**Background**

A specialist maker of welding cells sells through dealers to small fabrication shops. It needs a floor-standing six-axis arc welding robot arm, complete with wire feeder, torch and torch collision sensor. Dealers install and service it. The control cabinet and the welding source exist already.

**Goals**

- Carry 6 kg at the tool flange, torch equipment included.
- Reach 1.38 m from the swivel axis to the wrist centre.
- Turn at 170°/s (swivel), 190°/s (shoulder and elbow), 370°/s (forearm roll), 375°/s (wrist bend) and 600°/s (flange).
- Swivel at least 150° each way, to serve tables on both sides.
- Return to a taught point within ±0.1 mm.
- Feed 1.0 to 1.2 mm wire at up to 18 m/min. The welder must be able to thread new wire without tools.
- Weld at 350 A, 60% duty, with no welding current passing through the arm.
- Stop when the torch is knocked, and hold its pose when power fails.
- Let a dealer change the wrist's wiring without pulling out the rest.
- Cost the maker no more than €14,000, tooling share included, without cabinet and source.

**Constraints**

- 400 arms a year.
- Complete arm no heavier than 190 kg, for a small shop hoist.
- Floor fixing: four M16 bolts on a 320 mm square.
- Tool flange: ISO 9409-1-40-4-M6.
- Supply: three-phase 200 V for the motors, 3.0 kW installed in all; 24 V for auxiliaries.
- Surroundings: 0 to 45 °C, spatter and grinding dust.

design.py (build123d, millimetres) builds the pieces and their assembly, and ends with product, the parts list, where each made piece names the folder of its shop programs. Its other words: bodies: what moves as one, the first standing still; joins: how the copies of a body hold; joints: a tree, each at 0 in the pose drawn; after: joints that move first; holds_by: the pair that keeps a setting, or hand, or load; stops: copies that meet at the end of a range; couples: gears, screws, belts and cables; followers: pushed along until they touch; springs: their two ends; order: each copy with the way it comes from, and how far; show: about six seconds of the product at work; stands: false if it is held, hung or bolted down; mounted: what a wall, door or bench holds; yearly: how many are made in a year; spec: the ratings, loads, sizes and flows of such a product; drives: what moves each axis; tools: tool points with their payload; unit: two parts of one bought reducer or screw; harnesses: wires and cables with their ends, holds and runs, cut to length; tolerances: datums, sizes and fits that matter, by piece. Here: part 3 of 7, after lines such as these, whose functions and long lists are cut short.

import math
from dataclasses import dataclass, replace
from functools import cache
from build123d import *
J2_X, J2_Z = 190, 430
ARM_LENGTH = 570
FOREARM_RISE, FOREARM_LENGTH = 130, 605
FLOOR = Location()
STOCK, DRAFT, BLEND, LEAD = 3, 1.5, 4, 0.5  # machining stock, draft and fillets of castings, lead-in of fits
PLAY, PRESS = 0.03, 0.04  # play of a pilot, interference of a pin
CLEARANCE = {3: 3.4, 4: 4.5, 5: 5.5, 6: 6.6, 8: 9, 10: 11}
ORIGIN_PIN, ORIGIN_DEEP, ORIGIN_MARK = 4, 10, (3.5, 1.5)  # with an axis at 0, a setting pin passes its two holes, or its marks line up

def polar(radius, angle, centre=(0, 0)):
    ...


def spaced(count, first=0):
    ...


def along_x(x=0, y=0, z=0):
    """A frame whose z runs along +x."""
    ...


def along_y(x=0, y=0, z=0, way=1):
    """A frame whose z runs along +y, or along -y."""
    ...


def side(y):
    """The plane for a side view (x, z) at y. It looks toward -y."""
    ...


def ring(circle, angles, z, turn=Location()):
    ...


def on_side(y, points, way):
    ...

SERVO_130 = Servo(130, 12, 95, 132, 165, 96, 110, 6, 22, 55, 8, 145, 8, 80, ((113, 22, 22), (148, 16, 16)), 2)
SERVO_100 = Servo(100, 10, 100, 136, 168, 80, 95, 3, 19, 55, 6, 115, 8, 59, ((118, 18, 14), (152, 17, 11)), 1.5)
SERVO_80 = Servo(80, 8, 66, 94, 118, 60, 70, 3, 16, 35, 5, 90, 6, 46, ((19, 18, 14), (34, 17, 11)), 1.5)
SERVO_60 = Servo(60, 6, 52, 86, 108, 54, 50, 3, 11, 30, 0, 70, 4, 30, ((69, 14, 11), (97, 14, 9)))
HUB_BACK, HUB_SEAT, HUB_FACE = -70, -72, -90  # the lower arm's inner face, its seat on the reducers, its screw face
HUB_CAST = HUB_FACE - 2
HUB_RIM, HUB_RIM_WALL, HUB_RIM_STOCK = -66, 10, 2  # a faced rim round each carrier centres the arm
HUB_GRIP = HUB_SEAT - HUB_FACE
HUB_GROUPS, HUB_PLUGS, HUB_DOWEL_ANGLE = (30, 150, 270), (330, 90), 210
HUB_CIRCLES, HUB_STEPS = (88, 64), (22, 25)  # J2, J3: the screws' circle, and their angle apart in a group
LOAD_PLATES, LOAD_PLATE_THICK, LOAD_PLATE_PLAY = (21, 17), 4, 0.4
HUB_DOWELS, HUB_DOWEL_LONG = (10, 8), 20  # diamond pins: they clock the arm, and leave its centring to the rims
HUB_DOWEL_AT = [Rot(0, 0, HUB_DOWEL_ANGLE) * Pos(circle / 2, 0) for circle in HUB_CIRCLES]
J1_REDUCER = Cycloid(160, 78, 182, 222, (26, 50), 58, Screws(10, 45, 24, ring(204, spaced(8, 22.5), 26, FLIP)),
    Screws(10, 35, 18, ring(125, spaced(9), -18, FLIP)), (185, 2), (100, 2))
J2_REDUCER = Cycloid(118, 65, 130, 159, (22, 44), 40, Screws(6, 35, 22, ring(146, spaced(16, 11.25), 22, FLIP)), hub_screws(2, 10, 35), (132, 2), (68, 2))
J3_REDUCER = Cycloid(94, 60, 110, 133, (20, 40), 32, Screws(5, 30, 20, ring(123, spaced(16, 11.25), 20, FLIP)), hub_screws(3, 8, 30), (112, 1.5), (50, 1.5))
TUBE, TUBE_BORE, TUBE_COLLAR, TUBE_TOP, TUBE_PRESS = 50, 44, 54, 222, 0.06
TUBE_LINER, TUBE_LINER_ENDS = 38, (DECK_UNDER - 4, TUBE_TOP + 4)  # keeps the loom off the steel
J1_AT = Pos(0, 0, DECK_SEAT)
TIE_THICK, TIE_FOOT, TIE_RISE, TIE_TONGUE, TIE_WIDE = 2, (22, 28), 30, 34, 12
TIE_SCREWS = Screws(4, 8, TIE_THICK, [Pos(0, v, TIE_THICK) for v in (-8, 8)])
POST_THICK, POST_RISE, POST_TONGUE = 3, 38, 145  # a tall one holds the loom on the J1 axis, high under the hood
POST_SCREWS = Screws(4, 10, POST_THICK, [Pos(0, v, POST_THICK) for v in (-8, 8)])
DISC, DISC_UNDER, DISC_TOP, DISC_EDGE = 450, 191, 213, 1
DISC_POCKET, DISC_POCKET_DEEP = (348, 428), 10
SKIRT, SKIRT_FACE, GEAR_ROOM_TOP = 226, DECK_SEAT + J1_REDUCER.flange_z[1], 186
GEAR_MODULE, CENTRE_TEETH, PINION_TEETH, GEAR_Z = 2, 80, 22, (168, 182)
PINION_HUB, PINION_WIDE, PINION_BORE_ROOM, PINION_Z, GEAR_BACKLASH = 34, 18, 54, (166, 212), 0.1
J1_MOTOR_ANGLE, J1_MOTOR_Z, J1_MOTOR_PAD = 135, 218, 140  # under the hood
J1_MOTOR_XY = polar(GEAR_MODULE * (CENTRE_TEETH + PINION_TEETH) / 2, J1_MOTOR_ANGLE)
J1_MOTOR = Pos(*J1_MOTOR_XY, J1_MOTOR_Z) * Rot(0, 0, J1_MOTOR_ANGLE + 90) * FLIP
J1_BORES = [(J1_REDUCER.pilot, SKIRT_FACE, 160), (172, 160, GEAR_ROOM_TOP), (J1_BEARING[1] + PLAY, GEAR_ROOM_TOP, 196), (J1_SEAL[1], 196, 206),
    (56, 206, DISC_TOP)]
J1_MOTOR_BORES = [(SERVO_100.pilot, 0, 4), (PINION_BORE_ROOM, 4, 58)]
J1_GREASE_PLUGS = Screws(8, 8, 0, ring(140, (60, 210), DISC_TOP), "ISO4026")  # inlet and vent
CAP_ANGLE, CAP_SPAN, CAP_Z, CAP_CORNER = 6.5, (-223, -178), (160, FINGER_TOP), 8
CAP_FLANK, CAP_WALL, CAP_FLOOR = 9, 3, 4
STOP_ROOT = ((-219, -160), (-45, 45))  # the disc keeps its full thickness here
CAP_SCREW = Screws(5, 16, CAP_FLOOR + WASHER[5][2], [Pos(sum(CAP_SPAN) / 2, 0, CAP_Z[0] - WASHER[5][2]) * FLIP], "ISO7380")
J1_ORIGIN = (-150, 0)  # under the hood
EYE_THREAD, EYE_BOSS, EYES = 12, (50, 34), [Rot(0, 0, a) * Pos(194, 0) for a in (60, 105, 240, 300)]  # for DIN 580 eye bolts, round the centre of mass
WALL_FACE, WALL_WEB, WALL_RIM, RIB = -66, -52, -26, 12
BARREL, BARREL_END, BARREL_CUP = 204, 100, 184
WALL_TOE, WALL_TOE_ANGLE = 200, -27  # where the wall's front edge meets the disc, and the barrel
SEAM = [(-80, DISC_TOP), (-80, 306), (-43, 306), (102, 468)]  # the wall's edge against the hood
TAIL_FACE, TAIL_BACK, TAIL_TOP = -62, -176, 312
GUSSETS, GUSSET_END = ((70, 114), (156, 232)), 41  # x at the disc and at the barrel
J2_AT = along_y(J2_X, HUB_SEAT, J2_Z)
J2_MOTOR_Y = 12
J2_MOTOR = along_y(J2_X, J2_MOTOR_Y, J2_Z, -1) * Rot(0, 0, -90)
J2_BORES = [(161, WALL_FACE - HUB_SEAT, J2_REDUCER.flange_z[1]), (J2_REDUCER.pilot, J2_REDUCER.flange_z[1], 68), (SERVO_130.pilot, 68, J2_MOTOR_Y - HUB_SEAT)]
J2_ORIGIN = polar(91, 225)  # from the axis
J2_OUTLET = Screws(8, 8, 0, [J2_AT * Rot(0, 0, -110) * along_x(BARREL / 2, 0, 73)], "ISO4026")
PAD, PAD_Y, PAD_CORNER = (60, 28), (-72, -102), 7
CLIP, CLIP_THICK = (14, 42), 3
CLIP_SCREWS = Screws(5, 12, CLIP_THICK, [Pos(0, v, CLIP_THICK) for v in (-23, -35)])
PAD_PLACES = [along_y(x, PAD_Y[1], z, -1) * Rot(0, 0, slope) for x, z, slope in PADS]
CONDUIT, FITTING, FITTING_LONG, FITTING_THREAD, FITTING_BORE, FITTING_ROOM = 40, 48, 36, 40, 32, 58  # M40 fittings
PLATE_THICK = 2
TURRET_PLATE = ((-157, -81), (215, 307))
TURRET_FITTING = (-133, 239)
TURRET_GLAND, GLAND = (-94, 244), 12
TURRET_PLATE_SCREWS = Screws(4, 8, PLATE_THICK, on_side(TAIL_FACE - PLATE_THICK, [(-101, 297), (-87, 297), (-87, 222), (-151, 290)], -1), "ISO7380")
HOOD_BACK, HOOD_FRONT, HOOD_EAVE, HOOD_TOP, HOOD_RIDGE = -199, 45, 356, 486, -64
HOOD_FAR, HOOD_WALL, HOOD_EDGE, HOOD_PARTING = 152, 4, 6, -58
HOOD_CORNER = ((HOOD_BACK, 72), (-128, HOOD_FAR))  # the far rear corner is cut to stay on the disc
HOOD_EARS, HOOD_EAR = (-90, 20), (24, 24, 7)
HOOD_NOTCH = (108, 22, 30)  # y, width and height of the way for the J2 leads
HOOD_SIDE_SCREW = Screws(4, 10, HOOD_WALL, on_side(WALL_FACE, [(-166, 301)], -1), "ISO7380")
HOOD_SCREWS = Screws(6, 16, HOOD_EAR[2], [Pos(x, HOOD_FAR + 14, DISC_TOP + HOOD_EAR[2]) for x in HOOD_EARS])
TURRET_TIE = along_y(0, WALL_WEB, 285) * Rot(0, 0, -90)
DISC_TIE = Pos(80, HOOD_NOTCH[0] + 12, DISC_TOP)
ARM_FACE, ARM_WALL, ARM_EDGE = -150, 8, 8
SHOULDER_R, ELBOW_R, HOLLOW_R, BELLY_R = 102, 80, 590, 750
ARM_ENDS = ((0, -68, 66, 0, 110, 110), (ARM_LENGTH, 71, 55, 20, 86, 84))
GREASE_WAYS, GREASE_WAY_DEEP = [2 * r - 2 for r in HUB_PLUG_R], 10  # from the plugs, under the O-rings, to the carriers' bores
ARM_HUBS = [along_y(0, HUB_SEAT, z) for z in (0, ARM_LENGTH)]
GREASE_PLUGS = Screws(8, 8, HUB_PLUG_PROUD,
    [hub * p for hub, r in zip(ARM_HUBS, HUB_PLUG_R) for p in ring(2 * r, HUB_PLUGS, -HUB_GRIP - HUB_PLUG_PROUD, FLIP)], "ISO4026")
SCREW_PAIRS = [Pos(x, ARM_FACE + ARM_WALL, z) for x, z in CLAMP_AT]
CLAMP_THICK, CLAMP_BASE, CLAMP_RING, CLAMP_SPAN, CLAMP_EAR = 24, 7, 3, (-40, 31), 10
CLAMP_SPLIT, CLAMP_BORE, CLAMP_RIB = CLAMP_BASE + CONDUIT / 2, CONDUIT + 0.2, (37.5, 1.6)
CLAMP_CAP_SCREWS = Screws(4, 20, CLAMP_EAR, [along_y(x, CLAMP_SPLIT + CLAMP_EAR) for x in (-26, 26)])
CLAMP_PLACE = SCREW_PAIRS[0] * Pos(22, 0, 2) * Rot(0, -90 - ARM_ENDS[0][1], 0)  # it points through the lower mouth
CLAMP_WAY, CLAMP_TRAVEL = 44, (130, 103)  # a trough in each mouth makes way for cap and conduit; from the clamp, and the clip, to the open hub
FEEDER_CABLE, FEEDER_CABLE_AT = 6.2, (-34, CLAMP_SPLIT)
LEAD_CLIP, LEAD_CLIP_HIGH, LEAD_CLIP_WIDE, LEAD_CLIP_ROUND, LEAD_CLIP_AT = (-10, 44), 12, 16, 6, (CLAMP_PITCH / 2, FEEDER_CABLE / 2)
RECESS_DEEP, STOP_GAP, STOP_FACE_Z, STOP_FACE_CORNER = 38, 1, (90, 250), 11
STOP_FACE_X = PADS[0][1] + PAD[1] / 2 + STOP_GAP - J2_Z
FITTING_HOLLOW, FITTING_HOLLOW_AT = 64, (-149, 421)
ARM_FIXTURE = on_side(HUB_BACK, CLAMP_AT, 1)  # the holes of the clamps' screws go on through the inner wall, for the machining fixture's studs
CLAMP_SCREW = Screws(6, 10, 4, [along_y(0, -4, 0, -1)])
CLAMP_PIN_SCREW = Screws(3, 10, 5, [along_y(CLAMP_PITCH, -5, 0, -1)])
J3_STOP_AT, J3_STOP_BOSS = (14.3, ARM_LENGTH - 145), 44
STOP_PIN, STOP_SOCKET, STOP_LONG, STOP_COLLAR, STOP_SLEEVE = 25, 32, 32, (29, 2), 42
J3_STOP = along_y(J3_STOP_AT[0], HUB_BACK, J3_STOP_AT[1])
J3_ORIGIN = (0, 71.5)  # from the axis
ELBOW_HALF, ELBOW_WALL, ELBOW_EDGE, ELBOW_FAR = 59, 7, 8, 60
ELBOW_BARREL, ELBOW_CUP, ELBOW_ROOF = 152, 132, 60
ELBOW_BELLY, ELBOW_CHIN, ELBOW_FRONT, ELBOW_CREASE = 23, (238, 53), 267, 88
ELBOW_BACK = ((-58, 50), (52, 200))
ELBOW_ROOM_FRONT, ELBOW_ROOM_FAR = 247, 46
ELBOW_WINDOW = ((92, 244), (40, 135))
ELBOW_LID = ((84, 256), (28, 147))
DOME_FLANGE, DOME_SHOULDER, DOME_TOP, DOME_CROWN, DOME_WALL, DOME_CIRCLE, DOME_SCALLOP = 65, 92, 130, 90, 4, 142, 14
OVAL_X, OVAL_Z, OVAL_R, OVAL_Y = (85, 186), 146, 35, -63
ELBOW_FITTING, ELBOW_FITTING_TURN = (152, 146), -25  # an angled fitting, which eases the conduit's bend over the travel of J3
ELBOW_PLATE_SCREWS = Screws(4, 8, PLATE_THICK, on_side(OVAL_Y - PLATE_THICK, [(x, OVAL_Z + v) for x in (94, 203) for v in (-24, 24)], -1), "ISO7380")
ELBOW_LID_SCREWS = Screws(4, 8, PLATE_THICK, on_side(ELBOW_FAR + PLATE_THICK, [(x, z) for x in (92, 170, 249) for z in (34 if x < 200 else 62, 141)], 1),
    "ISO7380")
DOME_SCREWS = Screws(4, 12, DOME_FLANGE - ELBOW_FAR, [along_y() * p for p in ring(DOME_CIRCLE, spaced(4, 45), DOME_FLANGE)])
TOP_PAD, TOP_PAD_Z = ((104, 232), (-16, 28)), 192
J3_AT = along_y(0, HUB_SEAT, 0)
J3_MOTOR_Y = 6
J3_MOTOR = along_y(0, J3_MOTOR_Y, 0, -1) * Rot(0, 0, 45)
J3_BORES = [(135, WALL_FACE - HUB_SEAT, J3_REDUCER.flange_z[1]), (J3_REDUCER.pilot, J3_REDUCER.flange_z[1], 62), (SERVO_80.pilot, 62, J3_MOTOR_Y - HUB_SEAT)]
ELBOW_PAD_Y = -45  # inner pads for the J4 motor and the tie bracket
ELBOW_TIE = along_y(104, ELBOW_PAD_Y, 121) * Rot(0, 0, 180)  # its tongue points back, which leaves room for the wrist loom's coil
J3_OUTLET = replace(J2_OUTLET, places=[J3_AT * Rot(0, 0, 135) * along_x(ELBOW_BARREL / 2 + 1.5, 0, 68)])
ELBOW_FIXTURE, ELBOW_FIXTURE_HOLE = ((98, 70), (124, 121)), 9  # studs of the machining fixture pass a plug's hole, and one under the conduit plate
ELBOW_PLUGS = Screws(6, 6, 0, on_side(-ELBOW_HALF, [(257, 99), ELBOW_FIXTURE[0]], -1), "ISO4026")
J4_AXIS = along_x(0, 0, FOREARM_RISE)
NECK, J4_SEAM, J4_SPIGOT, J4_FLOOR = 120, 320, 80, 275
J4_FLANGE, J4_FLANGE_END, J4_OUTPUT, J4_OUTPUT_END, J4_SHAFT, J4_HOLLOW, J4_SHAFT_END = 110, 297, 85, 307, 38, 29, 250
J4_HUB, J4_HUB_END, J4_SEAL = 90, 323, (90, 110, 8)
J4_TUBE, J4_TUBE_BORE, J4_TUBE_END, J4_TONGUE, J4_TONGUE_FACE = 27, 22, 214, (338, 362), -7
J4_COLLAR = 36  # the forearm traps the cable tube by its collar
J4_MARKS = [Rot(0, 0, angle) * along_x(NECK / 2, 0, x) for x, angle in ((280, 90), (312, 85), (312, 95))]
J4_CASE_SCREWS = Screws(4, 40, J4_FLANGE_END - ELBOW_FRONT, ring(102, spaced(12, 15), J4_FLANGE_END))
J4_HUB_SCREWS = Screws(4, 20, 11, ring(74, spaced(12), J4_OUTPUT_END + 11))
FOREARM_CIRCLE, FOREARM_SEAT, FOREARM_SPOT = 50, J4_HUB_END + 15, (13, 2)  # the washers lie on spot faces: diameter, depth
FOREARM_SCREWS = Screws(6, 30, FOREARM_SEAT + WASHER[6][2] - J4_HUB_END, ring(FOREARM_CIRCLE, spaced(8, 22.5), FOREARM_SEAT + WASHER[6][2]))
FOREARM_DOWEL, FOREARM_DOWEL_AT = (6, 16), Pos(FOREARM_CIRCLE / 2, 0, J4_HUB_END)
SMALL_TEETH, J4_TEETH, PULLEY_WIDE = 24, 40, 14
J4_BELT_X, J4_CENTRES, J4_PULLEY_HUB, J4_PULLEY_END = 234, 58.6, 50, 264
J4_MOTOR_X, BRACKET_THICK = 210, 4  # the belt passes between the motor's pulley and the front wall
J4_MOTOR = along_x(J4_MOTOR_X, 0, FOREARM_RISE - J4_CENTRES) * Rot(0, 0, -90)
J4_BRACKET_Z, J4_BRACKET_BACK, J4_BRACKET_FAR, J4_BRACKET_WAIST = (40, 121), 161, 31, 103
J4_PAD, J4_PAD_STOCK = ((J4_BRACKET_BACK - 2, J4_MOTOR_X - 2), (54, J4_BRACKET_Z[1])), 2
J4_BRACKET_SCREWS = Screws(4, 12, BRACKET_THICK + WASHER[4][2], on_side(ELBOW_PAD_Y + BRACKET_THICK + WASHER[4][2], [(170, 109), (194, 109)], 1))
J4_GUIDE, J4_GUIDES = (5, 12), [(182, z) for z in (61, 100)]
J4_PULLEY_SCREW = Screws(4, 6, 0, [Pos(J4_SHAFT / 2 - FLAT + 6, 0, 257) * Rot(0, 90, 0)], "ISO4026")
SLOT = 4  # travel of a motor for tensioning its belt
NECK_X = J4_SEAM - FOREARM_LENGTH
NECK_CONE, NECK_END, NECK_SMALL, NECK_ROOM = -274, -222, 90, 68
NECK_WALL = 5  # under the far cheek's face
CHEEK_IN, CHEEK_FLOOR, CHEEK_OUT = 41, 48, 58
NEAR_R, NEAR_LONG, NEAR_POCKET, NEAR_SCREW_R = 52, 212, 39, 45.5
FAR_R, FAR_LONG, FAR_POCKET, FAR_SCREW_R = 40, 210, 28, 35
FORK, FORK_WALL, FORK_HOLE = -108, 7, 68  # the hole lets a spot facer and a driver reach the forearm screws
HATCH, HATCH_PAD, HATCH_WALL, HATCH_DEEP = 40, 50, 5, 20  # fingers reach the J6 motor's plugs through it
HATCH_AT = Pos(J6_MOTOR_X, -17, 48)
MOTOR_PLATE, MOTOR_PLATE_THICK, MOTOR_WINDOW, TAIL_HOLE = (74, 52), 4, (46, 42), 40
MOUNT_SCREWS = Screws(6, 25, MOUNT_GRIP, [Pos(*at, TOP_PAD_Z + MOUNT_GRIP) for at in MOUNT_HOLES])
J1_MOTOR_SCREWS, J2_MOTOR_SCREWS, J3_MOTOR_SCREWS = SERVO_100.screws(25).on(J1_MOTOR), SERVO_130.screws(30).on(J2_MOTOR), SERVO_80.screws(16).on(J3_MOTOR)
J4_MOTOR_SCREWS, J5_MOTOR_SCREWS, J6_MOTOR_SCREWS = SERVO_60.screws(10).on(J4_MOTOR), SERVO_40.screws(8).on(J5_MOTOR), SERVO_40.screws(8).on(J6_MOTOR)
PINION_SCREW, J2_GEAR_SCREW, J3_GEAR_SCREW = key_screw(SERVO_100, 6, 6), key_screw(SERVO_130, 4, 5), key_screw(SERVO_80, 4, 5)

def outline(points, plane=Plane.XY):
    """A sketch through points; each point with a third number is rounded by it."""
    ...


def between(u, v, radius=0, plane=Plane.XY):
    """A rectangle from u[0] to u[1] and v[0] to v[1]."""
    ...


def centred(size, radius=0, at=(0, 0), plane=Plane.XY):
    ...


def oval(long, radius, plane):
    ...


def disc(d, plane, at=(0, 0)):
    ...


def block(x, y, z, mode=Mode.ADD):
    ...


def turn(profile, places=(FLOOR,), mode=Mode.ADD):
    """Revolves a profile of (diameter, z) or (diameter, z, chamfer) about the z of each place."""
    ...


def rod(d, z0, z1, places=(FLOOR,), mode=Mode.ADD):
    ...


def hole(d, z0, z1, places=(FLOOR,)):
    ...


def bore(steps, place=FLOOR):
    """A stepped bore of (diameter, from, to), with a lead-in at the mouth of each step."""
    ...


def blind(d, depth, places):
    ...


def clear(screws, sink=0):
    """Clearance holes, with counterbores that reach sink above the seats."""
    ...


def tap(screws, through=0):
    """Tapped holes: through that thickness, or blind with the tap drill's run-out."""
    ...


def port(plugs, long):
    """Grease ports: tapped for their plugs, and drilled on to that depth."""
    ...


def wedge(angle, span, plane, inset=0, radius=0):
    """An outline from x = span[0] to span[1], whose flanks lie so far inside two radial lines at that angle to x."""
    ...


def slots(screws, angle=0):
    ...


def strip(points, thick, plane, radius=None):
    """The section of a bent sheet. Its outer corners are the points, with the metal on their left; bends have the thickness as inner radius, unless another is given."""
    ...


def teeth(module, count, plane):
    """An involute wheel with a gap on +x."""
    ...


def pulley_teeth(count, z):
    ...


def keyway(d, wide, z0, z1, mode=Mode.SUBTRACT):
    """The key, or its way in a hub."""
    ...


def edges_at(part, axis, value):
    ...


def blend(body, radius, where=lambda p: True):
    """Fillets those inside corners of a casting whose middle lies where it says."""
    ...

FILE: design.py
def make_j1_tube_liner():
    low, high = TUBE_LINER_ENDS
    with BuildPart() as liner:
        turn([(TUBE_LINER, low, 2), (TUBE_BORE - 0.2, low, 0.3), (TUBE_BORE - 0.2, TUBE_TOP - 21), (TUBE_BORE + 2 * PRESS, TUBE_TOP - 20),
            (TUBE_BORE + 2 * PRESS, TUBE_TOP), (TUBE - 1, TUBE_TOP), (TUBE - 1, high, LEAD), (TUBE_LINER, high, 2)])
    return liner.part


def tie_bracket(thick, rise, tongue, screws):
    knee = TIE_FOOT[0] / 2 + 2 * thick
    with BuildPart() as bracket:
        extrude(strip([(-7, 0), (knee, 0), (knee, rise), (knee + tongue, rise)], thick, side(TIE_FOOT[1] / 2)), TIE_FOOT[1])
        for way in (-1, 1):
            waist = (knee + tongue - TIE_TONGUE + 8, knee + tongue - 6)
            extrude(between(waist, (way * TIE_WIDE / 2, way * TIE_FOOT[1]), 2, Plane.XY.offset(rise)), thick, mode=Mode.SUBTRACT)
        clear(screws)
    return bracket.part


@cache
def make_tie_bracket():
    return tie_bracket(TIE_THICK, TIE_RISE, TIE_TONGUE, TIE_SCREWS)


def make_loom_post():
    return tie_bracket(POST_THICK, POST_RISE, POST_TONGUE, POST_SCREWS)


# ================================================================ turret
def stop_lug(plane):
    return wedge(CAP_ANGLE, (CAP_SPAN[0] + CAP_WALL, CAP_SPAN[1] - CAP_WALL), plane, CAP_FLANK, CAP_CORNER - CAP_WALL)


@cache
def turret_foot():
    """The disc and what hangs under it, with the machining stock."""
    with BuildPart() as foot:
        widest = Plane.XY.offset(DISC_TOP - DISC_EDGE - STOCK)
        extrude(disc(DISC + 2 * STOCK, widest), DISC_EDGE + STOCK, taper=45)
        extrude(disc(DISC + 2 * STOCK, widest), DISC_UNDER - widest.origin.Z, taper=DRAFT)
        inner, outer = DISC_POCKET
        turn([(inner, DISC_UNDER), (outer, DISC_UNDER), (outer - 12, DISC_UNDER + DISC_POCKET_DEEP), (inner + 12, DISC_UNDER + DISC_POCKET_DEEP)],
            mode=Mode.SUBTRACT)
        under = Plane.XY.offset(DISC_UNDER)
        for pad in (between(*STOP_ROOT, plane=under), *(centred(EYE_BOSS, plane=Plane(eye * Pos(0, 0, DISC_UNDER))) for eye in EYES)):
            extrude(pad, DISC_POCKET_DEEP + 1, taper=-10)
        extrude(stop_lug(under), CAP_Z[0] + CAP_FLOOR - DISC_UNDER, taper=1)
        extrude(disc(SKIRT + 4, Plane.XY.offset(DISC_UNDER)), SKIRT_FACE - STOCK - DISC_UNDER, taper=DRAFT)
        extrude(disc(PINION_BORE_ROOM + 16, Plane.XY.offset(DISC_UNDER), J1_MOTOR_XY), -40, taper=DRAFT)
        extrude(disc(J1_REDUCER.pilot - 14, Plane.XY.offset(SKIRT_FACE - STOCK)), GEAR_ROOM_TOP - SKIRT_FACE, taper=3, mode=Mode.SUBTRACT)
    return foot.part


@cache
def turret_top():
    """The wall, the shoulder barrel and the bosses on the disc, with the machining stock."""
    centre = (J2_X, J2_Z)
    toe, chin = (WALL_TOE, DISC_TOP), polar(BARREL / 2 - 1, WALL_TOE_ANGLE, centre)
    with BuildPart() as top:
        extrude(outline([*SEAM, centre, chin, toe], side(WALL_WEB)), WALL_WEB - WALL_FACE)
        extrude(outline([toe, chin, (chin[0] - RIB - 2, chin[1]), (toe[0] - RIB - 2, DISC_TOP)], side(WALL_RIM)), WALL_RIM - WALL_WEB)
        for low, high in GUSSETS:
            extrude(outline([(low, DISC_TOP), (low + RIB, DISC_TOP), (high + RIB, 372), (high, 372)], side(GUSSET_END)), GUSSET_END - WALL_WEB)
        extrude(outline([(TAIL_BACK, DISC_TOP), (SEAM[0][0], DISC_TOP), (SEAM[0][0], TAIL_TOP), (TAIL_BACK, TAIL_TOP, 8)], side(WALL_WEB)),
            WALL_WEB - TAIL_FACE)
        turn([(0, WALL_FACE), (BARREL, WALL_FACE, 1), (BARREL, BARREL_END, 3), (0, BARREL_END)], [along_y(J2_X, 0, J2_Z)])
        turn([(0, J2_MOTOR_Y + STOCK), (BARREL_CUP, J2_MOTOR_Y + STOCK, 3), (BARREL_CUP + 2, BARREL_END), (0, BARREL_END)], [along_y(J2_X, 0, J2_Z)],
            Mode.SUBTRACT)
        turn([(0, 0), (J2_BORES[0][0] - 2 * STOCK, 0), (J2_BORES[0][0] - 2 * STOCK, J2_BORES[0][2] - STOCK),
            (J2_BORES[2][0] - 2 * STOCK, J2_BORES[0][2] - STOCK), (J2_BORES[2][0] - 2 * STOCK, 100), (0, 100)], [J2_AT], Mode.SUBTRACT)
        for place in PAD_PLACES:
            x, y = PAD[0] / 2, -PAD[1] / 2
            with BuildPart() as seat:
                extrude(outline([(-x - 13, 4, 5), (-x - 1, 4, 4), (-x - 1, y, 5), (x + 4, y, 4), (x + 4, -62), (-x - 13, -62)], Plane(place)),
                    PAD_Y[1] - WALL_FACE)
                fillet(edges_at(seat, Axis.Y, PAD_Y[1]), 2.5)
        extrude(disc(J1_MOTOR_PAD, Plane.XY.offset(DISC_TOP), J1_MOTOR_XY), J1_MOTOR_Z + STOCK - DISC_TOP, taper=10)
        block((-300, 300), (-300, 300), (100, DISC_TOP), Mode.SUBTRACT)
        hole(FITTING_ROOM, -TAIL_FACE - 20, -TAIL_FACE, [along_y(TURRET_FITTING[0], 0, TURRET_FITTING[1], -1)])
        extrude(centred((60, 20), 9, (TURRET_GLAND[0] - 20, TURRET_GLAND[1]), side(TAIL_FACE)), -20, mode=Mode.SUBTRACT)
    return top.part


@cache
def turret_body():
    with BuildPart() as body:
        add(turret_foot())
        add(turret_top())
        blend(body, BLEND, lambda p: DISC_UNDER - 0.1 < p.Z < DISC_TOP - DISC_EDGE - STOCK)
        blend(body, BLEND, lambda p: abs(p.Z - DISC_TOP) < 0.1 and p.X > HOOD_FRONT and p.Y > WALL_WEB - 1)
    return body.part


def make_turret():
    with BuildPart() as turret:
        add(turret_body())
        turn([(DISC - 2 * LEAD, DISC_UNDER), (DISC + 40, DISC_UNDER), (DISC + 40, DISC_TOP + 0.5), (DISC, DISC_TOP + 0.5), (DISC, DISC_UNDER + LEAD)],
            mode=Mode.SUBTRACT)
        hole(SKIRT + 20, SKIRT_FACE - 10, SKIRT_FACE)
        bore(J1_BORES)
        hole(J1_MOTOR_PAD, -10, 0, [J1_MOTOR])
        bore(J1_MOTOR_BORES, J1_MOTOR)
        hole(*SERVO_100.ring_step, [J1_MOTOR])
        bore(J2_BORES[:2], J2_AT)
        hole(BARREL_CUP - 6, -10, 0, [J2_MOTOR])
        bore([(SERVO_130.pilot, 0, J2_BORES[2][2] - J2_BORES[2][1])], J2_MOTOR)
        hole(*SERVO_130.ring_step, [J2_MOTOR])
        for screws in (J1_REDUCER.case_screws.on(J1_AT), J1_MOTOR_SCREWS, CAP_SCREW, J2_REDUCER.case_screws.on(J2_AT), J2_MOTOR_SCREWS, POST_SCREWS.on(TURRET_TIE),
            TIE_SCREWS.on(DISC_TIE), *(CLIP_SCREWS.on(p) for p in PAD_PLACES)):
            tap(screws)
        tap(HOOD_SCREWS, DISC_TOP - DISC_UNDER)
        tap(J1_GREASE_PLUGS, DISC_TOP - GEAR_ROOM_TOP)
        port(J2_OUTLET, (BARREL - SERVO_130.pilot) / 2 + 1)
        hole(EYE_THREAD, DISC_UNDER, DISC_TOP, EYES)
        hole(ORIGIN_PIN, DISC_UNDER, DISC_TOP, [Pos(*J1_ORIGIN)])
        blind(ORIGIN_PIN, ORIGIN_DEEP, [Pos(J2_X, 0, J2_Z) * on_side(WALL_FACE, [J2_ORIGIN], -1)[0]])
        for screws in (TURRET_PLATE_SCREWS, HOOD_SIDE_SCREW):
            tap(screws, WALL_WEB - TAIL_FACE)
    return turret.part


def make_j1_pinion():
    """In the motor's frame."""
    top, bottom = J1_MOTOR_Z - PINION_Z[1], J1_MOTOR_Z - PINION_Z[0]
    with BuildPart() as pinion:
        turn([(0, top), (PINION_HUB, top, 1), (PINION_HUB, bottom - PINION_WIDE), (0, bottom - PINION_WIDE)])
        extrude(teeth(GEAR_MODULE, PINION_TEETH, Plane.XY.offset(bottom - PINION_WIDE)), PINION_WIDE)
        bore([(SERVO_100.shaft, top, bottom)])
        keyway(SERVO_100.shaft, SERVO_100.key, top, bottom)
        tap(replace(PINION_SCREW, grip=-1), through=7)
    return pinion.part


def hood_shape(inset):
    """The hood's outside, or the room within it."""
    bottom = DISC_TOP - 30
    with BuildPart() as shape:
        with BuildSketch(side(HOOD_PARTING)) as profile:
            add(outline([(HOOD_BACK, bottom), (HOOD_FRONT, bottom), (HOOD_FRONT, HOOD_TOP, 16), (HOOD_RIDGE, HOOD_TOP, 16), (HOOD_BACK, HOOD_EAVE, 16)]))
            if inset:
                offset(amount=-inset)
        extrude(profile.sketch, HOOD_PARTING - WALL_FACE - inset, taper=1)
        extrude(profile.sketch, HOOD_PARTING - HOOD_FAR + inset, taper=1)
        (x0, y0), (x1, y1) = HOOD_CORNER
        split(bisect_by=Plane((x0, y0, 0), z_dir=(y1 - y0, x0 - x1, 0)).offset(inset))
        fillet(edges_at(shape, Axis.Y, WALL_FACE + inset).filter_by(lambda e: e.center().Z > DISC_TOP), HOOD_EDGE - inset if inset else HOOD_EDGE - 1)
    return shape.part

@cache
def hood_body():
    with BuildPart() as body:
        add(hood_shape(0))
        for x in HOOD_EARS:
            extrude(centred((HOOD_EAR[0], 2 * HOOD_EAR[1] + 4), 8, (x, HOOD_FAR - 2), Plane.XY.offset(DISC_TOP - STOCK)), HOOD_EAR[2] + STOCK)
    return body.part


@cache
def hood_room():
    """The inside, with the cut-outs for the turret's wall, the conduit plate and the J2 leads."""
    seam = [(TURRET_PLATE[0][0] - 1, 150), (TURRET_PLATE[0][0] - 1, TURRET_PLATE[1][1] + 1), (SEAM[2][0] - 1, SEAM[2][1] + 2), (SEAM[3][0] - 1, SEAM[3][1] + 2),
        (SEAM[3][0], 150)]
    with BuildPart() as room:
        add(hood_shape(HOOD_WALL))
        extrude(outline(seam, side(WALL_WEB + 2)), 26)
        y, wide, high = HOOD_NOTCH
        extrude(centred((2 * high + 20, wide), 10, plane=Plane(along_x(HOOD_FRONT - 15, y, DISC_TOP - 10))), 30)
        block((HOOD_BACK - 20, 100), (WALL_FACE - 10, HOOD_FAR + 40), (150, DISC_TOP - STOCK))
    return room.part


def make_hood():
    with BuildPart() as hood:
        add(hood_body())
        add(hood_room(), mode=Mode.SUBTRACT)
        block((-300, 300), (-300, 300), (150, DISC_TOP), Mode.SUBTRACT)
        clear(HOOD_SIDE_SCREW)
        clear(HOOD_SCREWS)
    return hood.part


def make_turret_plate():
    face = TAIL_FACE - PLATE_THICK
    with BuildPart() as plate:
        extrude(between(*TURRET_PLATE, 2, side(TAIL_FACE)), PLATE_THICK)
        hole(FITTING_THREAD + 0.5, 0, PLATE_THICK, on_side(face, [TURRET_FITTING], 1))
        hole(GLAND + 0.3, 0, PLATE_THICK, on_side(face, [TURRET_GLAND], 1))
        clear(TURRET_PLATE_SCREWS)
    return plate.part


@cache
def make_stop_pad():
    with BuildPart() as pad:
        extrude(centred(PAD, PAD_CORNER), PAD_Y[1] - PAD_Y[0])
    return pad.part


@cache
def make_pad_clip():
    with BuildPart() as clip:
        extrude(between((-CLIP[0] / 2, CLIP[0] / 2), (-CLIP[1], 0), 2), CLIP_THICK)
        clear(CLIP_SCREWS)
    return clip.part


def make_stop_cap():
    foot, top = CAP_Z
    with BuildPart() as cap:
        extrude(wedge(CAP_ANGLE, CAP_SPAN, Plane.XY.offset(foot), radius=CAP_CORNER / 2), top - foot)
        extrude(stop_lug(Plane.XY.offset(top)), foot + CAP_FLOOR - top, mode=Mode.SUBTRACT)
        clear(CAP_SCREW)
    return cap.part


def make_stop_sleeve():
    top = STOP_LONG - STOP_COLLAR[1] - 0.5
    with BuildPart() as sleeve:
        turn([(STOP_PIN, top), (STOP_SLEEVE, top, 1), (STOP_SLEEVE, 0, 1), (STOP_PIN, 0)])
    return sleeve.part


def make_stop_pin():
    """Its collar keeps the buffer on, and lies below the buffer's whole stroke."""
    collar, thick = STOP_COLLAR
    with BuildPart() as pin:
        turn([(0, -STOP_SOCKET), (STOP_PIN + PRESS, -STOP_SOCKET, 1), (STOP_PIN + PRESS, STOP_LONG - thick), (collar, STOP_LONG - thick),
            (collar, STOP_LONG, LEAD), (0, STOP_LONG)])
    return pin.part


# ================================================================ lower arm
def arm_outline(inset, y):
    """Two arcs that touch both hubs."""
    hubs = ((Vector(0, 0), SHOULDER_R), (Vector(0, ARM_LENGTH), ELBOW_R))
    with BuildSketch(side(y)) as sketch:
        with BuildLine():
            ends = []
            for radius, way in ((HOLLOW_R, 1), (BELLY_R, -1)):
                low, high = radius + way * SHOULDER_R, radius + way * ELBOW_R
                z = (low**2 - high**2 + ARM_LENGTH**2) / (2 * ARM_LENGTH)
                centre = Vector(math.sqrt(low**2 - z**2), z)
                ends.append([hub + (centre - hub).normalized() * way * (r - inset) for hub, r in hubs])
                ThreePointArc(ends[-1][0], centre - Vector(radius + way * inset, 0), ends[-1][1])
            ThreePointArc(ends[0][0], (0, inset - SHOULDER_R), ends[1][0])
            ThreePointArc(ends[0][1], (0, ARM_LENGTH + ELBOW_R - inset), ends[1][1])
        make_face()
    return sketch.sketch


def arm_end(z, angle):
    """A frame at a hub: x out through the mouth, y as in the arm."""
    return Pos(0, 0, z) * Rot(0, -angle, 0)


@cache
def arm_slab():
    with BuildPart() as slab:
        extrude(arm_outline(0, HUB_BACK), HUB_BACK - ARM_FACE, taper=DRAFT)
        fillet(edges_at(slab, Axis.Y, ARM_FACE), ARM_EDGE)
    return slab.part


@cache
def arm_body():
    """The casting's outside, with its machining stock: the slab, sloped off toward both hubs, and a boss for each hub's rim."""
    with BuildPart() as body:
        add(arm_slab())
        for z, angle, crease, foot, _, _ in ARM_ENDS:
            slope = [(-crease, ARM_FACE), (foot, HUB_CAST), (150, HUB_CAST), (150, ARM_FACE - 10), (-crease, ARM_FACE - 10)]
            extrude(outline(slope, Plane(arm_end(z, angle))), 200, both=True, mode=Mode.SUBTRACT)
        for hub, reducer in zip(ARM_HUBS, (J2_REDUCER, J3_REDUCER)):
            extrude(disc(reducer.carrier + 2 * HUB_RIM_WALL, Plane(hub).offset(HUB_BACK - HUB_SEAT)), HUB_RIM + HUB_RIM_STOCK - HUB_BACK, taper=10)
    return body.part


def arm_recesses(more=0):
    """The outlines of the stop face's recess and of the fitting's hollow, on the inner face."""
    (low, high), inner = STOP_FACE_Z, side(HUB_BACK)
    return (between((STOP_FACE_X - 40, STOP_FACE_X + more), (low - more, high + more), STOP_FACE_CORNER + more, inner),
        disc(FITTING_HOLLOW + 2 * more, inner, FITTING_HOLLOW_AT))


@cache
def arm_room():
    """The cable way, from mouth to mouth."""
    with BuildPart() as room:
        extrude(arm_outline(ARM_WALL, HUB_BACK - ARM_WALL), HUB_BACK - ARM_FACE - 2 * ARM_WALL, taper=DRAFT)
        for z, angle, crease, *_ in ARM_ENDS:
            split(bisect_by=Plane(arm_end(z, angle) * along_x(-crease - 6)), keep=Keep.BOTTOM)
        fillet(room.edges(), 5)
        for z, angle, crease, _, mouth, seat_d in ARM_ENDS:
            plane = Plane(arm_end(z, angle) * along_x(-crease - 20))
            extrude(between((-mouth / 2, mouth / 2), (-HUB_CAST, -ARM_FACE - ARM_WALL), 4, plane), 190)
            extrude(between((-CLAMP_WAY / 2, CLAMP_WAY / 2), (-HUB_FACE - 1, -ARM_FACE - ARM_WALL), 4, plane), crease + 23 - seat_d / 2)
        turn([(0, -ARM_WALL + 1), (J3_STOP_BOSS + 6, -ARM_WALL + 1), (J3_STOP_BOSS, -STOP_SOCKET - 6), (0, -STOP_SOCKET - 6)], [J3_STOP], Mode.SUBTRACT)
        for recess in arm_recesses(ARM_WALL):
            extrude(recess, RECESS_DEEP + ARM_WALL, mode=Mode.SUBTRACT)
    return room.part


def under_groups(hub):
    """The places of a hub's three load plates."""
    return [hub * Rot(0, 0, angle) * Pos(0, 0, -HUB_GRIP) for angle in HUB_GROUPS]


def load_plate_outline(n, place=FLOOR, more=0):
    """Lies under one group of hub screws, about the hub's axis."""
    step = HUB_STEPS[n - 2]
    with BuildSketch(Plane(place)) as sketch:
        with BuildLine(mode=Mode.PRIVATE):
            middle = CenterArc((0, 0), HUB_CIRCLES[n - 2] / 2, -step, 2 * step)
        SlotArc(middle, LOAD_PLATES[n - 2] + more)
    return sketch.sketch


def make_lower_arm():
    with BuildPart() as arm:
        add(arm_body())
        add(arm_room(), mode=Mode.SUBTRACT)
        for hub, reducer, end, grease_way in zip(ARM_HUBS, (J2_REDUCER, J3_REDUCER), ARM_ENDS, GREASE_WAYS):
            hole(reducer.carrier + 2 * HUB_RIM_WALL, HUB_RIM - HUB_SEAT, 20, [hub])
            bore([(reducer.carrier, HUB_RIM - HUB_SEAT, 0)], hub)
            hole(grease_way, -GREASE_WAY_DEEP, 0, [hub])
            hole(end[5], -HUB_GRIP - 20, -HUB_GRIP, [hub])
            clear(reducer.carrier_screws.on(hub))
        for n, hub, d, dowel, origin in zip((2, 3), ARM_HUBS, HUB_DOWELS, HUB_DOWEL_AT, (J2_ORIGIN, J3_ORIGIN)):
            for place in under_groups(hub):
                extrude(load_plate_outline(n, place, LOAD_PLATE_PLAY), LOAD_PLATE_THICK, dir=(0, 1, 0), mode=Mode.SUBTRACT)
            blind(d, HUB_DOWEL_LONG / 2 + 1, [hub * dowel])
            hole(ORIGIN_PIN, HUB_CAST - HUB_SEAT, HUB_BACK - HUB_SEAT, [Pos(origin[0], 0, origin[1]) * hub])
        tap(GREASE_PLUGS)
        bore([(STOP_PIN, 0, -STOP_SOCKET)], J3_STOP)
        for recess in arm_recesses():
            extrude(recess, RECESS_DEEP, mode=Mode.SUBTRACT)
        for place in SCREW_PAIRS:
            clear(CLAMP_SCREW.on(place), 5)
            clear(CLAMP_PIN_SCREW.on(place), 5)
        hole(CLEARANCE[CLAMP_SCREW.m], -ARM_WALL, 0, ARM_FIXTURE)
    return arm.part


@cache
def load_plate(n):
    step, m = HUB_STEPS[n - 2], (J2_REDUCER, J3_REDUCER)[n - 2].carrier_screws.m
    with BuildPart() as plate:
        extrude(load_plate_outline(n), LOAD_PLATE_THICK, dir=(0, 0, 1))
        hole(CLEARANCE[m], 0, LOAD_PLATE_THICK, ring(HUB_CIRCLES[n - 2], (-step, 0, step), 0))
    return plate.part


def make_j2_load_plate():
    return load_plate(2)


def make_j3_load_plate():
    return load_plate(3)


def clamp_bores():
    half, (rib, wide) = CLAMP_THICK / 2, CLAMP_RIB
    hole(rib, -half, half, [Pos(0, CLAMP_SPLIT)])
    for way in (-1, 1):
        bore([(CLAMP_BORE, way * half, way * wide / 2)], Pos(0, CLAMP_SPLIT))
        bore([(FEEDER_CABLE, way * half, 0)], Pos(*FEEDER_CABLE_AT))


def make_conduit_clamp():
    """The saddle. Its foot lies on y = 0."""
    back, front = CLAMP_SPAN
    with BuildPart() as clamp:
        extrude(outline([(back, 0, 3), (front, 0, 3), (front, CLAMP_SPLIT), (back, CLAMP_SPLIT)]), CLAMP_THICK / 2, both=True)
        clamp_bores()
        for screws in (CLAMP_SCREW, CLAMP_PIN_SCREW):
            tap(screws.on(CLAMP_PLACE.inverse() * SCREW_PAIRS[0]))
        tap(CLAMP_CAP_SCREWS)
    return clamp.part


def lead_groove():
    """In the clip's foot; it runs out past the foot's face."""
    x, y = LEAD_CLIP_AT
    with BuildSketch() as groove:
        with Locations((x, 0)):
            SlotCenterToCenter(2 * y, FEEDER_CABLE, rotation=90)
    return groove.sketch


def make_lead_clip():
    """Its foot lies on y = 0."""
    back, front = LEAD_CLIP
    with BuildPart() as clip:
        extrude(outline([(back, 0, 1), (front, 0, 1), (front, LEAD_CLIP_HIGH, LEAD_CLIP_ROUND), (back, LEAD_CLIP_HIGH, LEAD_CLIP_ROUND)]),
            LEAD_CLIP_WIDE / 2, both=True)
        extrude(lead_groove(), LEAD_CLIP_WIDE / 2, both=True, mode=Mode.SUBTRACT)
        for screws in (CLAMP_SCREW, CLAMP_PIN_SCREW):
            tap(screws, LEAD_CLIP_HIGH)
    return clip.part


def make_clamp_cap():
    (back, front), ear, crown = CLAMP_SPAN, CLAMP_SPLIT + CLAMP_EAR, CONDUIT / 2 + CLAMP_RING
    with BuildPart() as cap:
        with BuildSketch() as section:
            add(outline([(back, CLAMP_SPLIT), (front, CLAMP_SPLIT), (front, ear), (back, ear, 4)]))
            with Locations((0, CLAMP_SPLIT)):
                Circle(crown)
            add(between(CLAMP_SPAN, (0, CLAMP_SPLIT)), mode=Mode.SUBTRACT)
            fillet(section.vertices().filter_by(lambda v: abs(v.Y - ear) < 0.01 and abs(v.X) < crown), 3.5)
        extrude(amount=CLAMP_THICK / 2, both=True)
        clamp_bores()
        clear(CLAMP_CAP_SCREWS, 8)
    return cap.part


# ================================================================ elbow
def elbow_lid_outline(y):
    (x0, x1), (z0, z1) = ELBOW_LID
    chin = ELBOW_CHIN[0] - 3
    return outline([(x0, z0, 6), (chin, z0, 8), (x1, z0 + x1 - chin, 8), (x1, z1, 6), (x0, z1, 6)], side(y))


def elbow_window(y, more=0):
    (x0, x1), (z0, z1) = ((a - more, b + more) for a, b in ELBOW_WINDOW)
    return outline([(x0, z0, 10), (x1 - 12, z0, 10), (x1, z0 + 12, 10), (x1, z1, 10), (x0, z1, 10)], side(y))


def oval_outline(y):
    return outline([(OVAL_X[0], OVAL_Z - OVAL_R, 6), (OVAL_X[1] + OVAL_R, OVAL_Z - OVAL_R, OVAL_R - 1), (OVAL_X[1] + OVAL_R, OVAL_Z + OVAL_R, OVAL_R - 1),
        (OVAL_X[0], OVAL_Z + OVAL_R, 6)], side(y))


def elbow_roof(radius):
    """Keeps what lies under the round roof."""
    with BuildSketch(Plane(J4_AXIS).offset(-100)) as sketch:
        Circle(radius)
        with Locations((-100, 0)):
            Rectangle(200, 2 * radius)
    extrude(sketch.sketch, 400, mode=Mode.INTERSECT)


@cache
def elbow_body():
    """The casting's outside, with its machining stock."""
    front = ELBOW_FRONT + STOCK + 1
    profile = [(0, ELBOW_BELLY), (ELBOW_CHIN[0], ELBOW_BELLY, 10), (front, ELBOW_CHIN[1] + STOCK + 1), (front, ELBOW_BACK[1][1]), *ELBOW_BACK[::-1]]
    with BuildPart() as body:
        for way in (-1, 1):
            extrude(outline(profile, side(0)), way * ELBOW_HALF, taper=DRAFT)
        rims = edges_at(body, Axis.Y, -ELBOW_HALF) + edges_at(body, Axis.Y, ELBOW_HALF)
        fillet(rims.filter_by(lambda e: e.center().Z < 45 and e.center().X > 50), ELBOW_EDGE - 2)
        elbow_roof(ELBOW_ROOF)
        turn([(0, WALL_FACE), (ELBOW_BARREL - 1, WALL_FACE, 1), (ELBOW_BARREL + 3, 0), (ELBOW_BARREL - 1, ELBOW_FAR + STOCK), (0, ELBOW_FAR + STOCK)],
            [along_y()])
        loft([outline([(0, 31), (ELBOW_CREASE + 6, 31), (ELBOW_CREASE + 6, 108), (-6, 108), (-48, 50)], side(1 - ELBOW_HALF)),
              outline([(0, 36), (58, 36), (58, 76), (-16, 76), (-40, 48)], side(WALL_FACE + 1))], ruled=True)
        extrude(oval_outline(OVAL_Y - STOCK), OVAL_Y - STOCK + 10, taper=-DRAFT)
        extrude(elbow_lid_outline(ELBOW_FAR + STOCK), 12, taper=-DRAFT)
        for y in TOP_PAD[1]:
            extrude(between(TOP_PAD[0], (150, TOP_PAD_Z + STOCK), plane=side(0)), -y, taper=DRAFT)
    return body.part


@cache
def elbow_room():
    """The inside, with the motor's cup, the far window and the cored bores."""
    wall = ELBOW_WALL + 1
    (x0, z0), (x1, z1) = ELBOW_BACK
    profile = [(0, ELBOW_BELLY + wall), (ELBOW_CHIN[0] - 3, ELBOW_BELLY + wall, 4), (ELBOW_ROOM_FRONT, ELBOW_BELLY + wall + 12, 4), (ELBOW_ROOM_FRONT, z1),
        (x1 + 10, z1), (x0 + 10, z0)]
    with BuildPart() as room:
        extrude(outline(profile, side(ELBOW_ROOM_FAR)), ELBOW_ROOM_FAR + ELBOW_HALF - ELBOW_WALL)
        fillet(edges_at(room, Axis.Y, ELBOW_WALL - ELBOW_HALF).filter_by(lambda e: e.center().X > 50 and e.center().Z < 190), 3)
        elbow_roof(ELBOW_ROOF - ELBOW_WALL)
        hole(ELBOW_BARREL - 2, -80, J3_MOTOR_Y + STOCK, [along_y()])
        block(TOP_PAD[0], TOP_PAD[1], (TOP_PAD_Z - 18, 220), Mode.SUBTRACT)
        extrude(between(*J4_PAD, 4, side(ELBOW_PAD_Y + J4_PAD_STOCK)), 10 + J4_PAD_STOCK, mode=Mode.SUBTRACT)
        extrude(centred((26, 36), 4, plane=Plane(ELBOW_TIE)), -10, mode=Mode.SUBTRACT)
        rod(ELBOW_CUP, J3_MOTOR_Y + STOCK, 90, [along_y()])
        extrude(elbow_window(90), 60)
        rod(FITTING_ROOM, 20, 90, [along_y(ELBOW_FITTING[0], 0, ELBOW_FITTING[1], -1)])
        rod(J4_SPIGOT - 2 * STOCK, ELBOW_ROOM_FRONT - 5, ELBOW_FRONT + 35, [J4_AXIS])
        big, _, seat = J3_BORES[0]
        turn([(0, -20), (big - 2 * STOCK, -20), (big - 2 * STOCK, seat - STOCK), (J3_REDUCER.pilot - 2 * STOCK, seat - STOCK),
            (J3_REDUCER.pilot - 2 * STOCK, J3_BORES[1][2] - STOCK),
              (0, J3_BORES[1][2] - STOCK)], [J3_AT])
    return room.part


def make_elbow():
    with BuildPart() as elbow:
        add(elbow_body())
        add(elbow_room(), mode=Mode.SUBTRACT)
        block((ELBOW_FRONT, 300), (-80, 80), (0, 220), Mode.SUBTRACT)
        block((-100, 300), (ELBOW_FAR, 80), (-100, 220), Mode.SUBTRACT)
        block((OVAL_X[0] - 4, 240), (-80, OVAL_Y), (OVAL_Z - OVAL_R - 4, 220), Mode.SUBTRACT)
        block((0, 300), (-80, 80), (TOP_PAD_Z, 220), Mode.SUBTRACT)
        extrude(between(*J4_PAD, plane=side(ELBOW_PAD_Y)), -J4_PAD_STOCK, mode=Mode.SUBTRACT)
        blind(J4_GUIDE[0], J4_GUIDE[1] / 2 + 2, on_side(ELBOW_PAD_Y, J4_GUIDES, 1))
        bore(J3_BORES[:2], J3_AT)
        hole(ELBOW_CUP - 10, -10, 0, [J3_MOTOR])
        bore([(SERVO_80.pilot, 0, J3_BORES[2][2] - J3_BORES[2][1])], J3_MOTOR)
        hole(*SERVO_80.ring_step, [J3_MOTOR])
        bore([(J4_SPIGOT, ELBOW_FRONT, ELBOW_ROOM_FRONT - 1)], J4_AXIS)
        for screws in (J3_REDUCER.case_screws.on(J3_AT), J3_MOTOR_SCREWS, J4_CASE_SCREWS.on(J4_AXIS), J4_BRACKET_SCREWS, ELBOW_PLATE_SCREWS, ELBOW_LID_SCREWS,
            DOME_SCREWS, ELBOW_PLUGS, TIE_SCREWS.on(ELBOW_TIE)):
            tap(screws)
        tap(MOUNT_SCREWS, 19)
        hole(ELBOW_FIXTURE_HOLE, OVAL_Y, ELBOW_WALL - ELBOW_HALF, on_side(0, ELBOW_FIXTURE[1:], 1))
        port(J3_OUTLET, (ELBOW_BARREL - SERVO_80.pilot) / 2 + 2.5)
        blind(ORIGIN_PIN, ORIGIN_DEEP, on_side(WALL_FACE, [J3_ORIGIN], -1))
    return elbow.part


def make_elbow_plate():
    with BuildPart() as plate:
        extrude(oval_outline(OVAL_Y), PLATE_THICK)
        hole(FITTING_THREAD + 0.5, 0, PLATE_THICK, on_side(OVAL_Y, [ELBOW_FITTING], -1))
        clear(ELBOW_PLATE_SCREWS)
    return plate.part


def make_elbow_lid():
    with BuildPart() as lid:
        extrude(elbow_lid_outline(ELBOW_FAR), -PLATE_THICK)
        clear(ELBOW_LID_SCREWS)
    return lid.part


def dome(inset):
    """The J3 motor cover's outside, or the room within it; four scallops make way for its screws."""
    foot, rim = ELBOW_FAR - STOCK, ELBOW_BARREL - 1 - 2 * inset
    with BuildPart() as shape:
        revolve(outline([(0, foot), (rim / 2, foot), (rim / 2 - 1, DOME_SHOULDER - inset / 2, 12 - inset),
            (DOME_CROWN / 2 - inset / 2, DOME_TOP - inset, 12 - inset), (0, DOME_TOP - inset)], Plane.XZ), Axis.Z)
        start, d = foot if inset else DOME_FLANGE, DOME_SCALLOP + 2 * inset
        turn([(0, start), (d, start), (d + 4, DOME_TOP), (0, DOME_TOP)], ring(DOME_CIRCLE, spaced(4, 45), 0), Mode.SUBTRACT)
    return along_y() * shape.part


def make_j3_motor_cover():
    with BuildPart() as cover:
        add(dome(0))
        add(dome(DOME_WALL), mode=Mode.SUBTRACT)
        block((-100, 100), (0, ELBOW_FAR), (-100, 100), Mode.SUBTRACT)
        clear(DOME_SCREWS)
    return cover.part


def make_j4_motor_bracket():
    face = J4_MOTOR_X + BRACKET_THICK
    with BuildPart() as bracket:
        extrude(strip([(J4_BRACKET_BACK, ELBOW_PAD_Y), (face, ELBOW_PAD_Y), (face, J4_BRACKET_FAR)], BRACKET_THICK, Plane.XY.offset(J4_BRACKET_Z[0])),
            J4_BRACKET_Z[1] - J4_BRACKET_Z[0])
        extrude(outline([(J4_BRACKET_Z[1] + 1, 31), (J4_BRACKET_WAIST, 22, 4), (J4_BRACKET_WAIST, -40), (J4_BRACKET_Z[1] + 1, -40)],
            Plane(along_x(J4_MOTOR_X))), BRACKET_THICK, mode=Mode.SUBTRACT)
        hole(SERVO_60.pilot + 0.2, 0, BRACKET_THICK, [J4_MOTOR])
        tap(J4_MOTOR_SCREWS, BRACKET_THICK)
        slots(J4_BRACKET_SCREWS, 90)
        with BuildSketch(side(ELBOW_PAD_Y)):
            with Locations(*J4_GUIDES):
                SlotCenterToCenter(SLOT, J4_GUIDE[0] + 0.15, rotation=90)
        extrude(amount=-BRACKET_THICK, mode=Mode.SUBTRACT)
    return bracket.part


def make_j4_housing():
    end = J4_SEAM - 1
    with BuildPart() as housing:
        turn([(68, ELBOW_FRONT - 5), (J4_SPIGOT - PLAY, ELBOW_FRONT - 5, LEAD), (J4_SPIGOT - PLAY, ELBOW_FRONT), (NECK, ELBOW_FRONT, 1), (NECK, end, LEAD),
            (J4_FLANGE, end, 1), (J4_FLANGE, J4_FLOOR), (68, J4_FLOOR)])
        clear(replace(J4_CASE_SCREWS, places=[p * Pos(0, 0, J4_FLOOR - J4_FLANGE_END) for p in J4_CASE_SCREWS.places], grip=J4_FLOOR - ELBOW_FRONT))
        blind(*ORIGIN_MARK, J4_MARKS)
    return housing.part


def make_j4_hub():
    with BuildPart() as hub:
        turn([(J4_TUBE, J4_OUTPUT_END - 3), (62 - PLAY, J4_OUTPUT_END - 3, LEAD), (62 - PLAY, J4_OUTPUT_END), (J4_HUB, J4_OUTPUT_END, LEAD),
            (J4_HUB, J4_HUB_END, 1),
              (J4_COLLAR + 1, J4_HUB_END), (J4_COLLAR + 1, J4_HUB_END - 3), (J4_TUBE, J4_HUB_END - 3, LEAD)])
        clear(J4_HUB_SCREWS, 6)
        tap(FOREARM_SCREWS, J4_HUB_END - J4_OUTPUT_END + 3)
        blind(FOREARM_DOWEL[0], FOREARM_DOWEL[1] / 2 + 1, [FOREARM_DOWEL_AT])
    return hub.part


def make_j4_cable_tube():
    seat = J4_HUB_END - 3
    with BuildPart() as tube:
        turn([(J4_TUBE_BORE, J4_TUBE_END, 1), (J4_TUBE - 0.5, J4_TUBE_END, LEAD), (J4_TUBE - 0.5, J4_OUTPUT_END - 5), (J4_TUBE + 2 * PRESS, J4_OUTPUT_END - 3),
            (J4_TUBE + 2 * PRESS, seat), (J4_COLLAR, seat),
              (J4_COLLAR, J4_HUB_END - 0.2), (J4_TUBE, J4_HUB_END - 0.2), (J4_TUBE, J4_TONGUE[1], LEAD), (J4_TUBE_BORE, J4_TONGUE[1], LEAD)])
        block((J4_TONGUE_FACE, 20), (-20, 20), J4_TONGUE, Mode.SUBTRACT)  # leaves a tongue for the loom's tie
    return tube.part


def make_j4_pulley():
    start = J4_BELT_X - PULLEY_WIDE / 2
    with BuildPart() as pulley:
        extrude(pulley_teeth(J4_TEETH, start), PULLEY_WIDE)
        turn([(0, start), (J4_PULLEY_HUB, start), (J4_PULLEY_HUB, J4_PULLEY_END, LEAD), (0, J4_PULLEY_END)])
        bore([(J4_SHAFT, J4_PULLEY_END, J4_SHAFT_END), (31, J4_SHAFT_END, start)])
        tap(replace(J4_PULLEY_SCREW, grip=-1), through=8)
    return pulley.part


# ================================================================ forearm
@cache
def forearm_body():
    """The casting's outside, with its machining stock."""
    with BuildPart() as body:
        loft([oval(NEAR_LONG - 4, NEAR_R - 2, side(-CHEEK_IN)), oval(FAR_LONG, FAR_R - 0.4, side(CHEEK_IN + STOCK))], ruled=True)
        block((FORK, 100), (-100, 100), (-100, 100), Mode.SUBTRACT)
        extrude(oval(NEAR_LONG, NEAR_R, side(STOCK - CHEEK_IN)), CHEEK_OUT - CHEEK_IN + 2 * STOCK)
        turn([(0, NECK_X - STOCK), (NECK, NECK_X - STOCK), (NECK, NECK_CONE), (NECK_SMALL, NECK_END), (60, NECK_END + 30), (0, NECK_END + 30)], [along_x()])
        blend(body, 2, lambda p: p.X < NECK_END + 7 and p.Y < CHEEK_IN + 2)
        extrude(disc(HATCH_PAD, Plane(HATCH_AT).offset(STOCK)), -12, taper=-10)
    return body.part

@cache
def forearm_room():
    """The motors' room, the neck's inside and the hole for the driver."""
    with BuildPart() as room:
        loft([oval(NEAR_LONG - 18, NEAR_R - 9, side(-CHEEK_IN)), oval(FAR_LONG - 4, FAR_POCKET + 2, side(CHEEK_IN - 14))], ruled=True)
        extrude(oval(FAR_LONG, FAR_POCKET, side(CHEEK_IN - 15)), -50)
        block((FORK - FORK_WALL, 100), (-100, 100), (-100, 100), Mode.SUBTRACT)
        seat = FOREARM_SEAT + FOREARM_SPOT[1] - FOREARM_LENGTH
        turn([(0, NECK_X - 30), (32, NECK_X - 30), (32, seat), (NECK_ROOM + 22, seat, 3), (NECK_ROOM + 22, seat + 5), (FORK_HOLE, NECK_END - 8),
            (FORK_HOLE, FORK + 30), (0, FORK + 30)], [along_x()])
        block((seat, -FAR_LONG - FAR_POCKET), (CHEEK_IN - NECK_WALL, NECK / 2), (-NECK / 2, NECK / 2), Mode.SUBTRACT)
    return room.part


def motor_windows(window_x, tail_x, y0, y1):
    extrude(centred(MOTOR_WINDOW, 4, (window_x, 0), side(y1)), y1 - y0, mode=Mode.SUBTRACT)
    hole(TAIL_HOLE, y0, y1, [along_y(tail_x)])
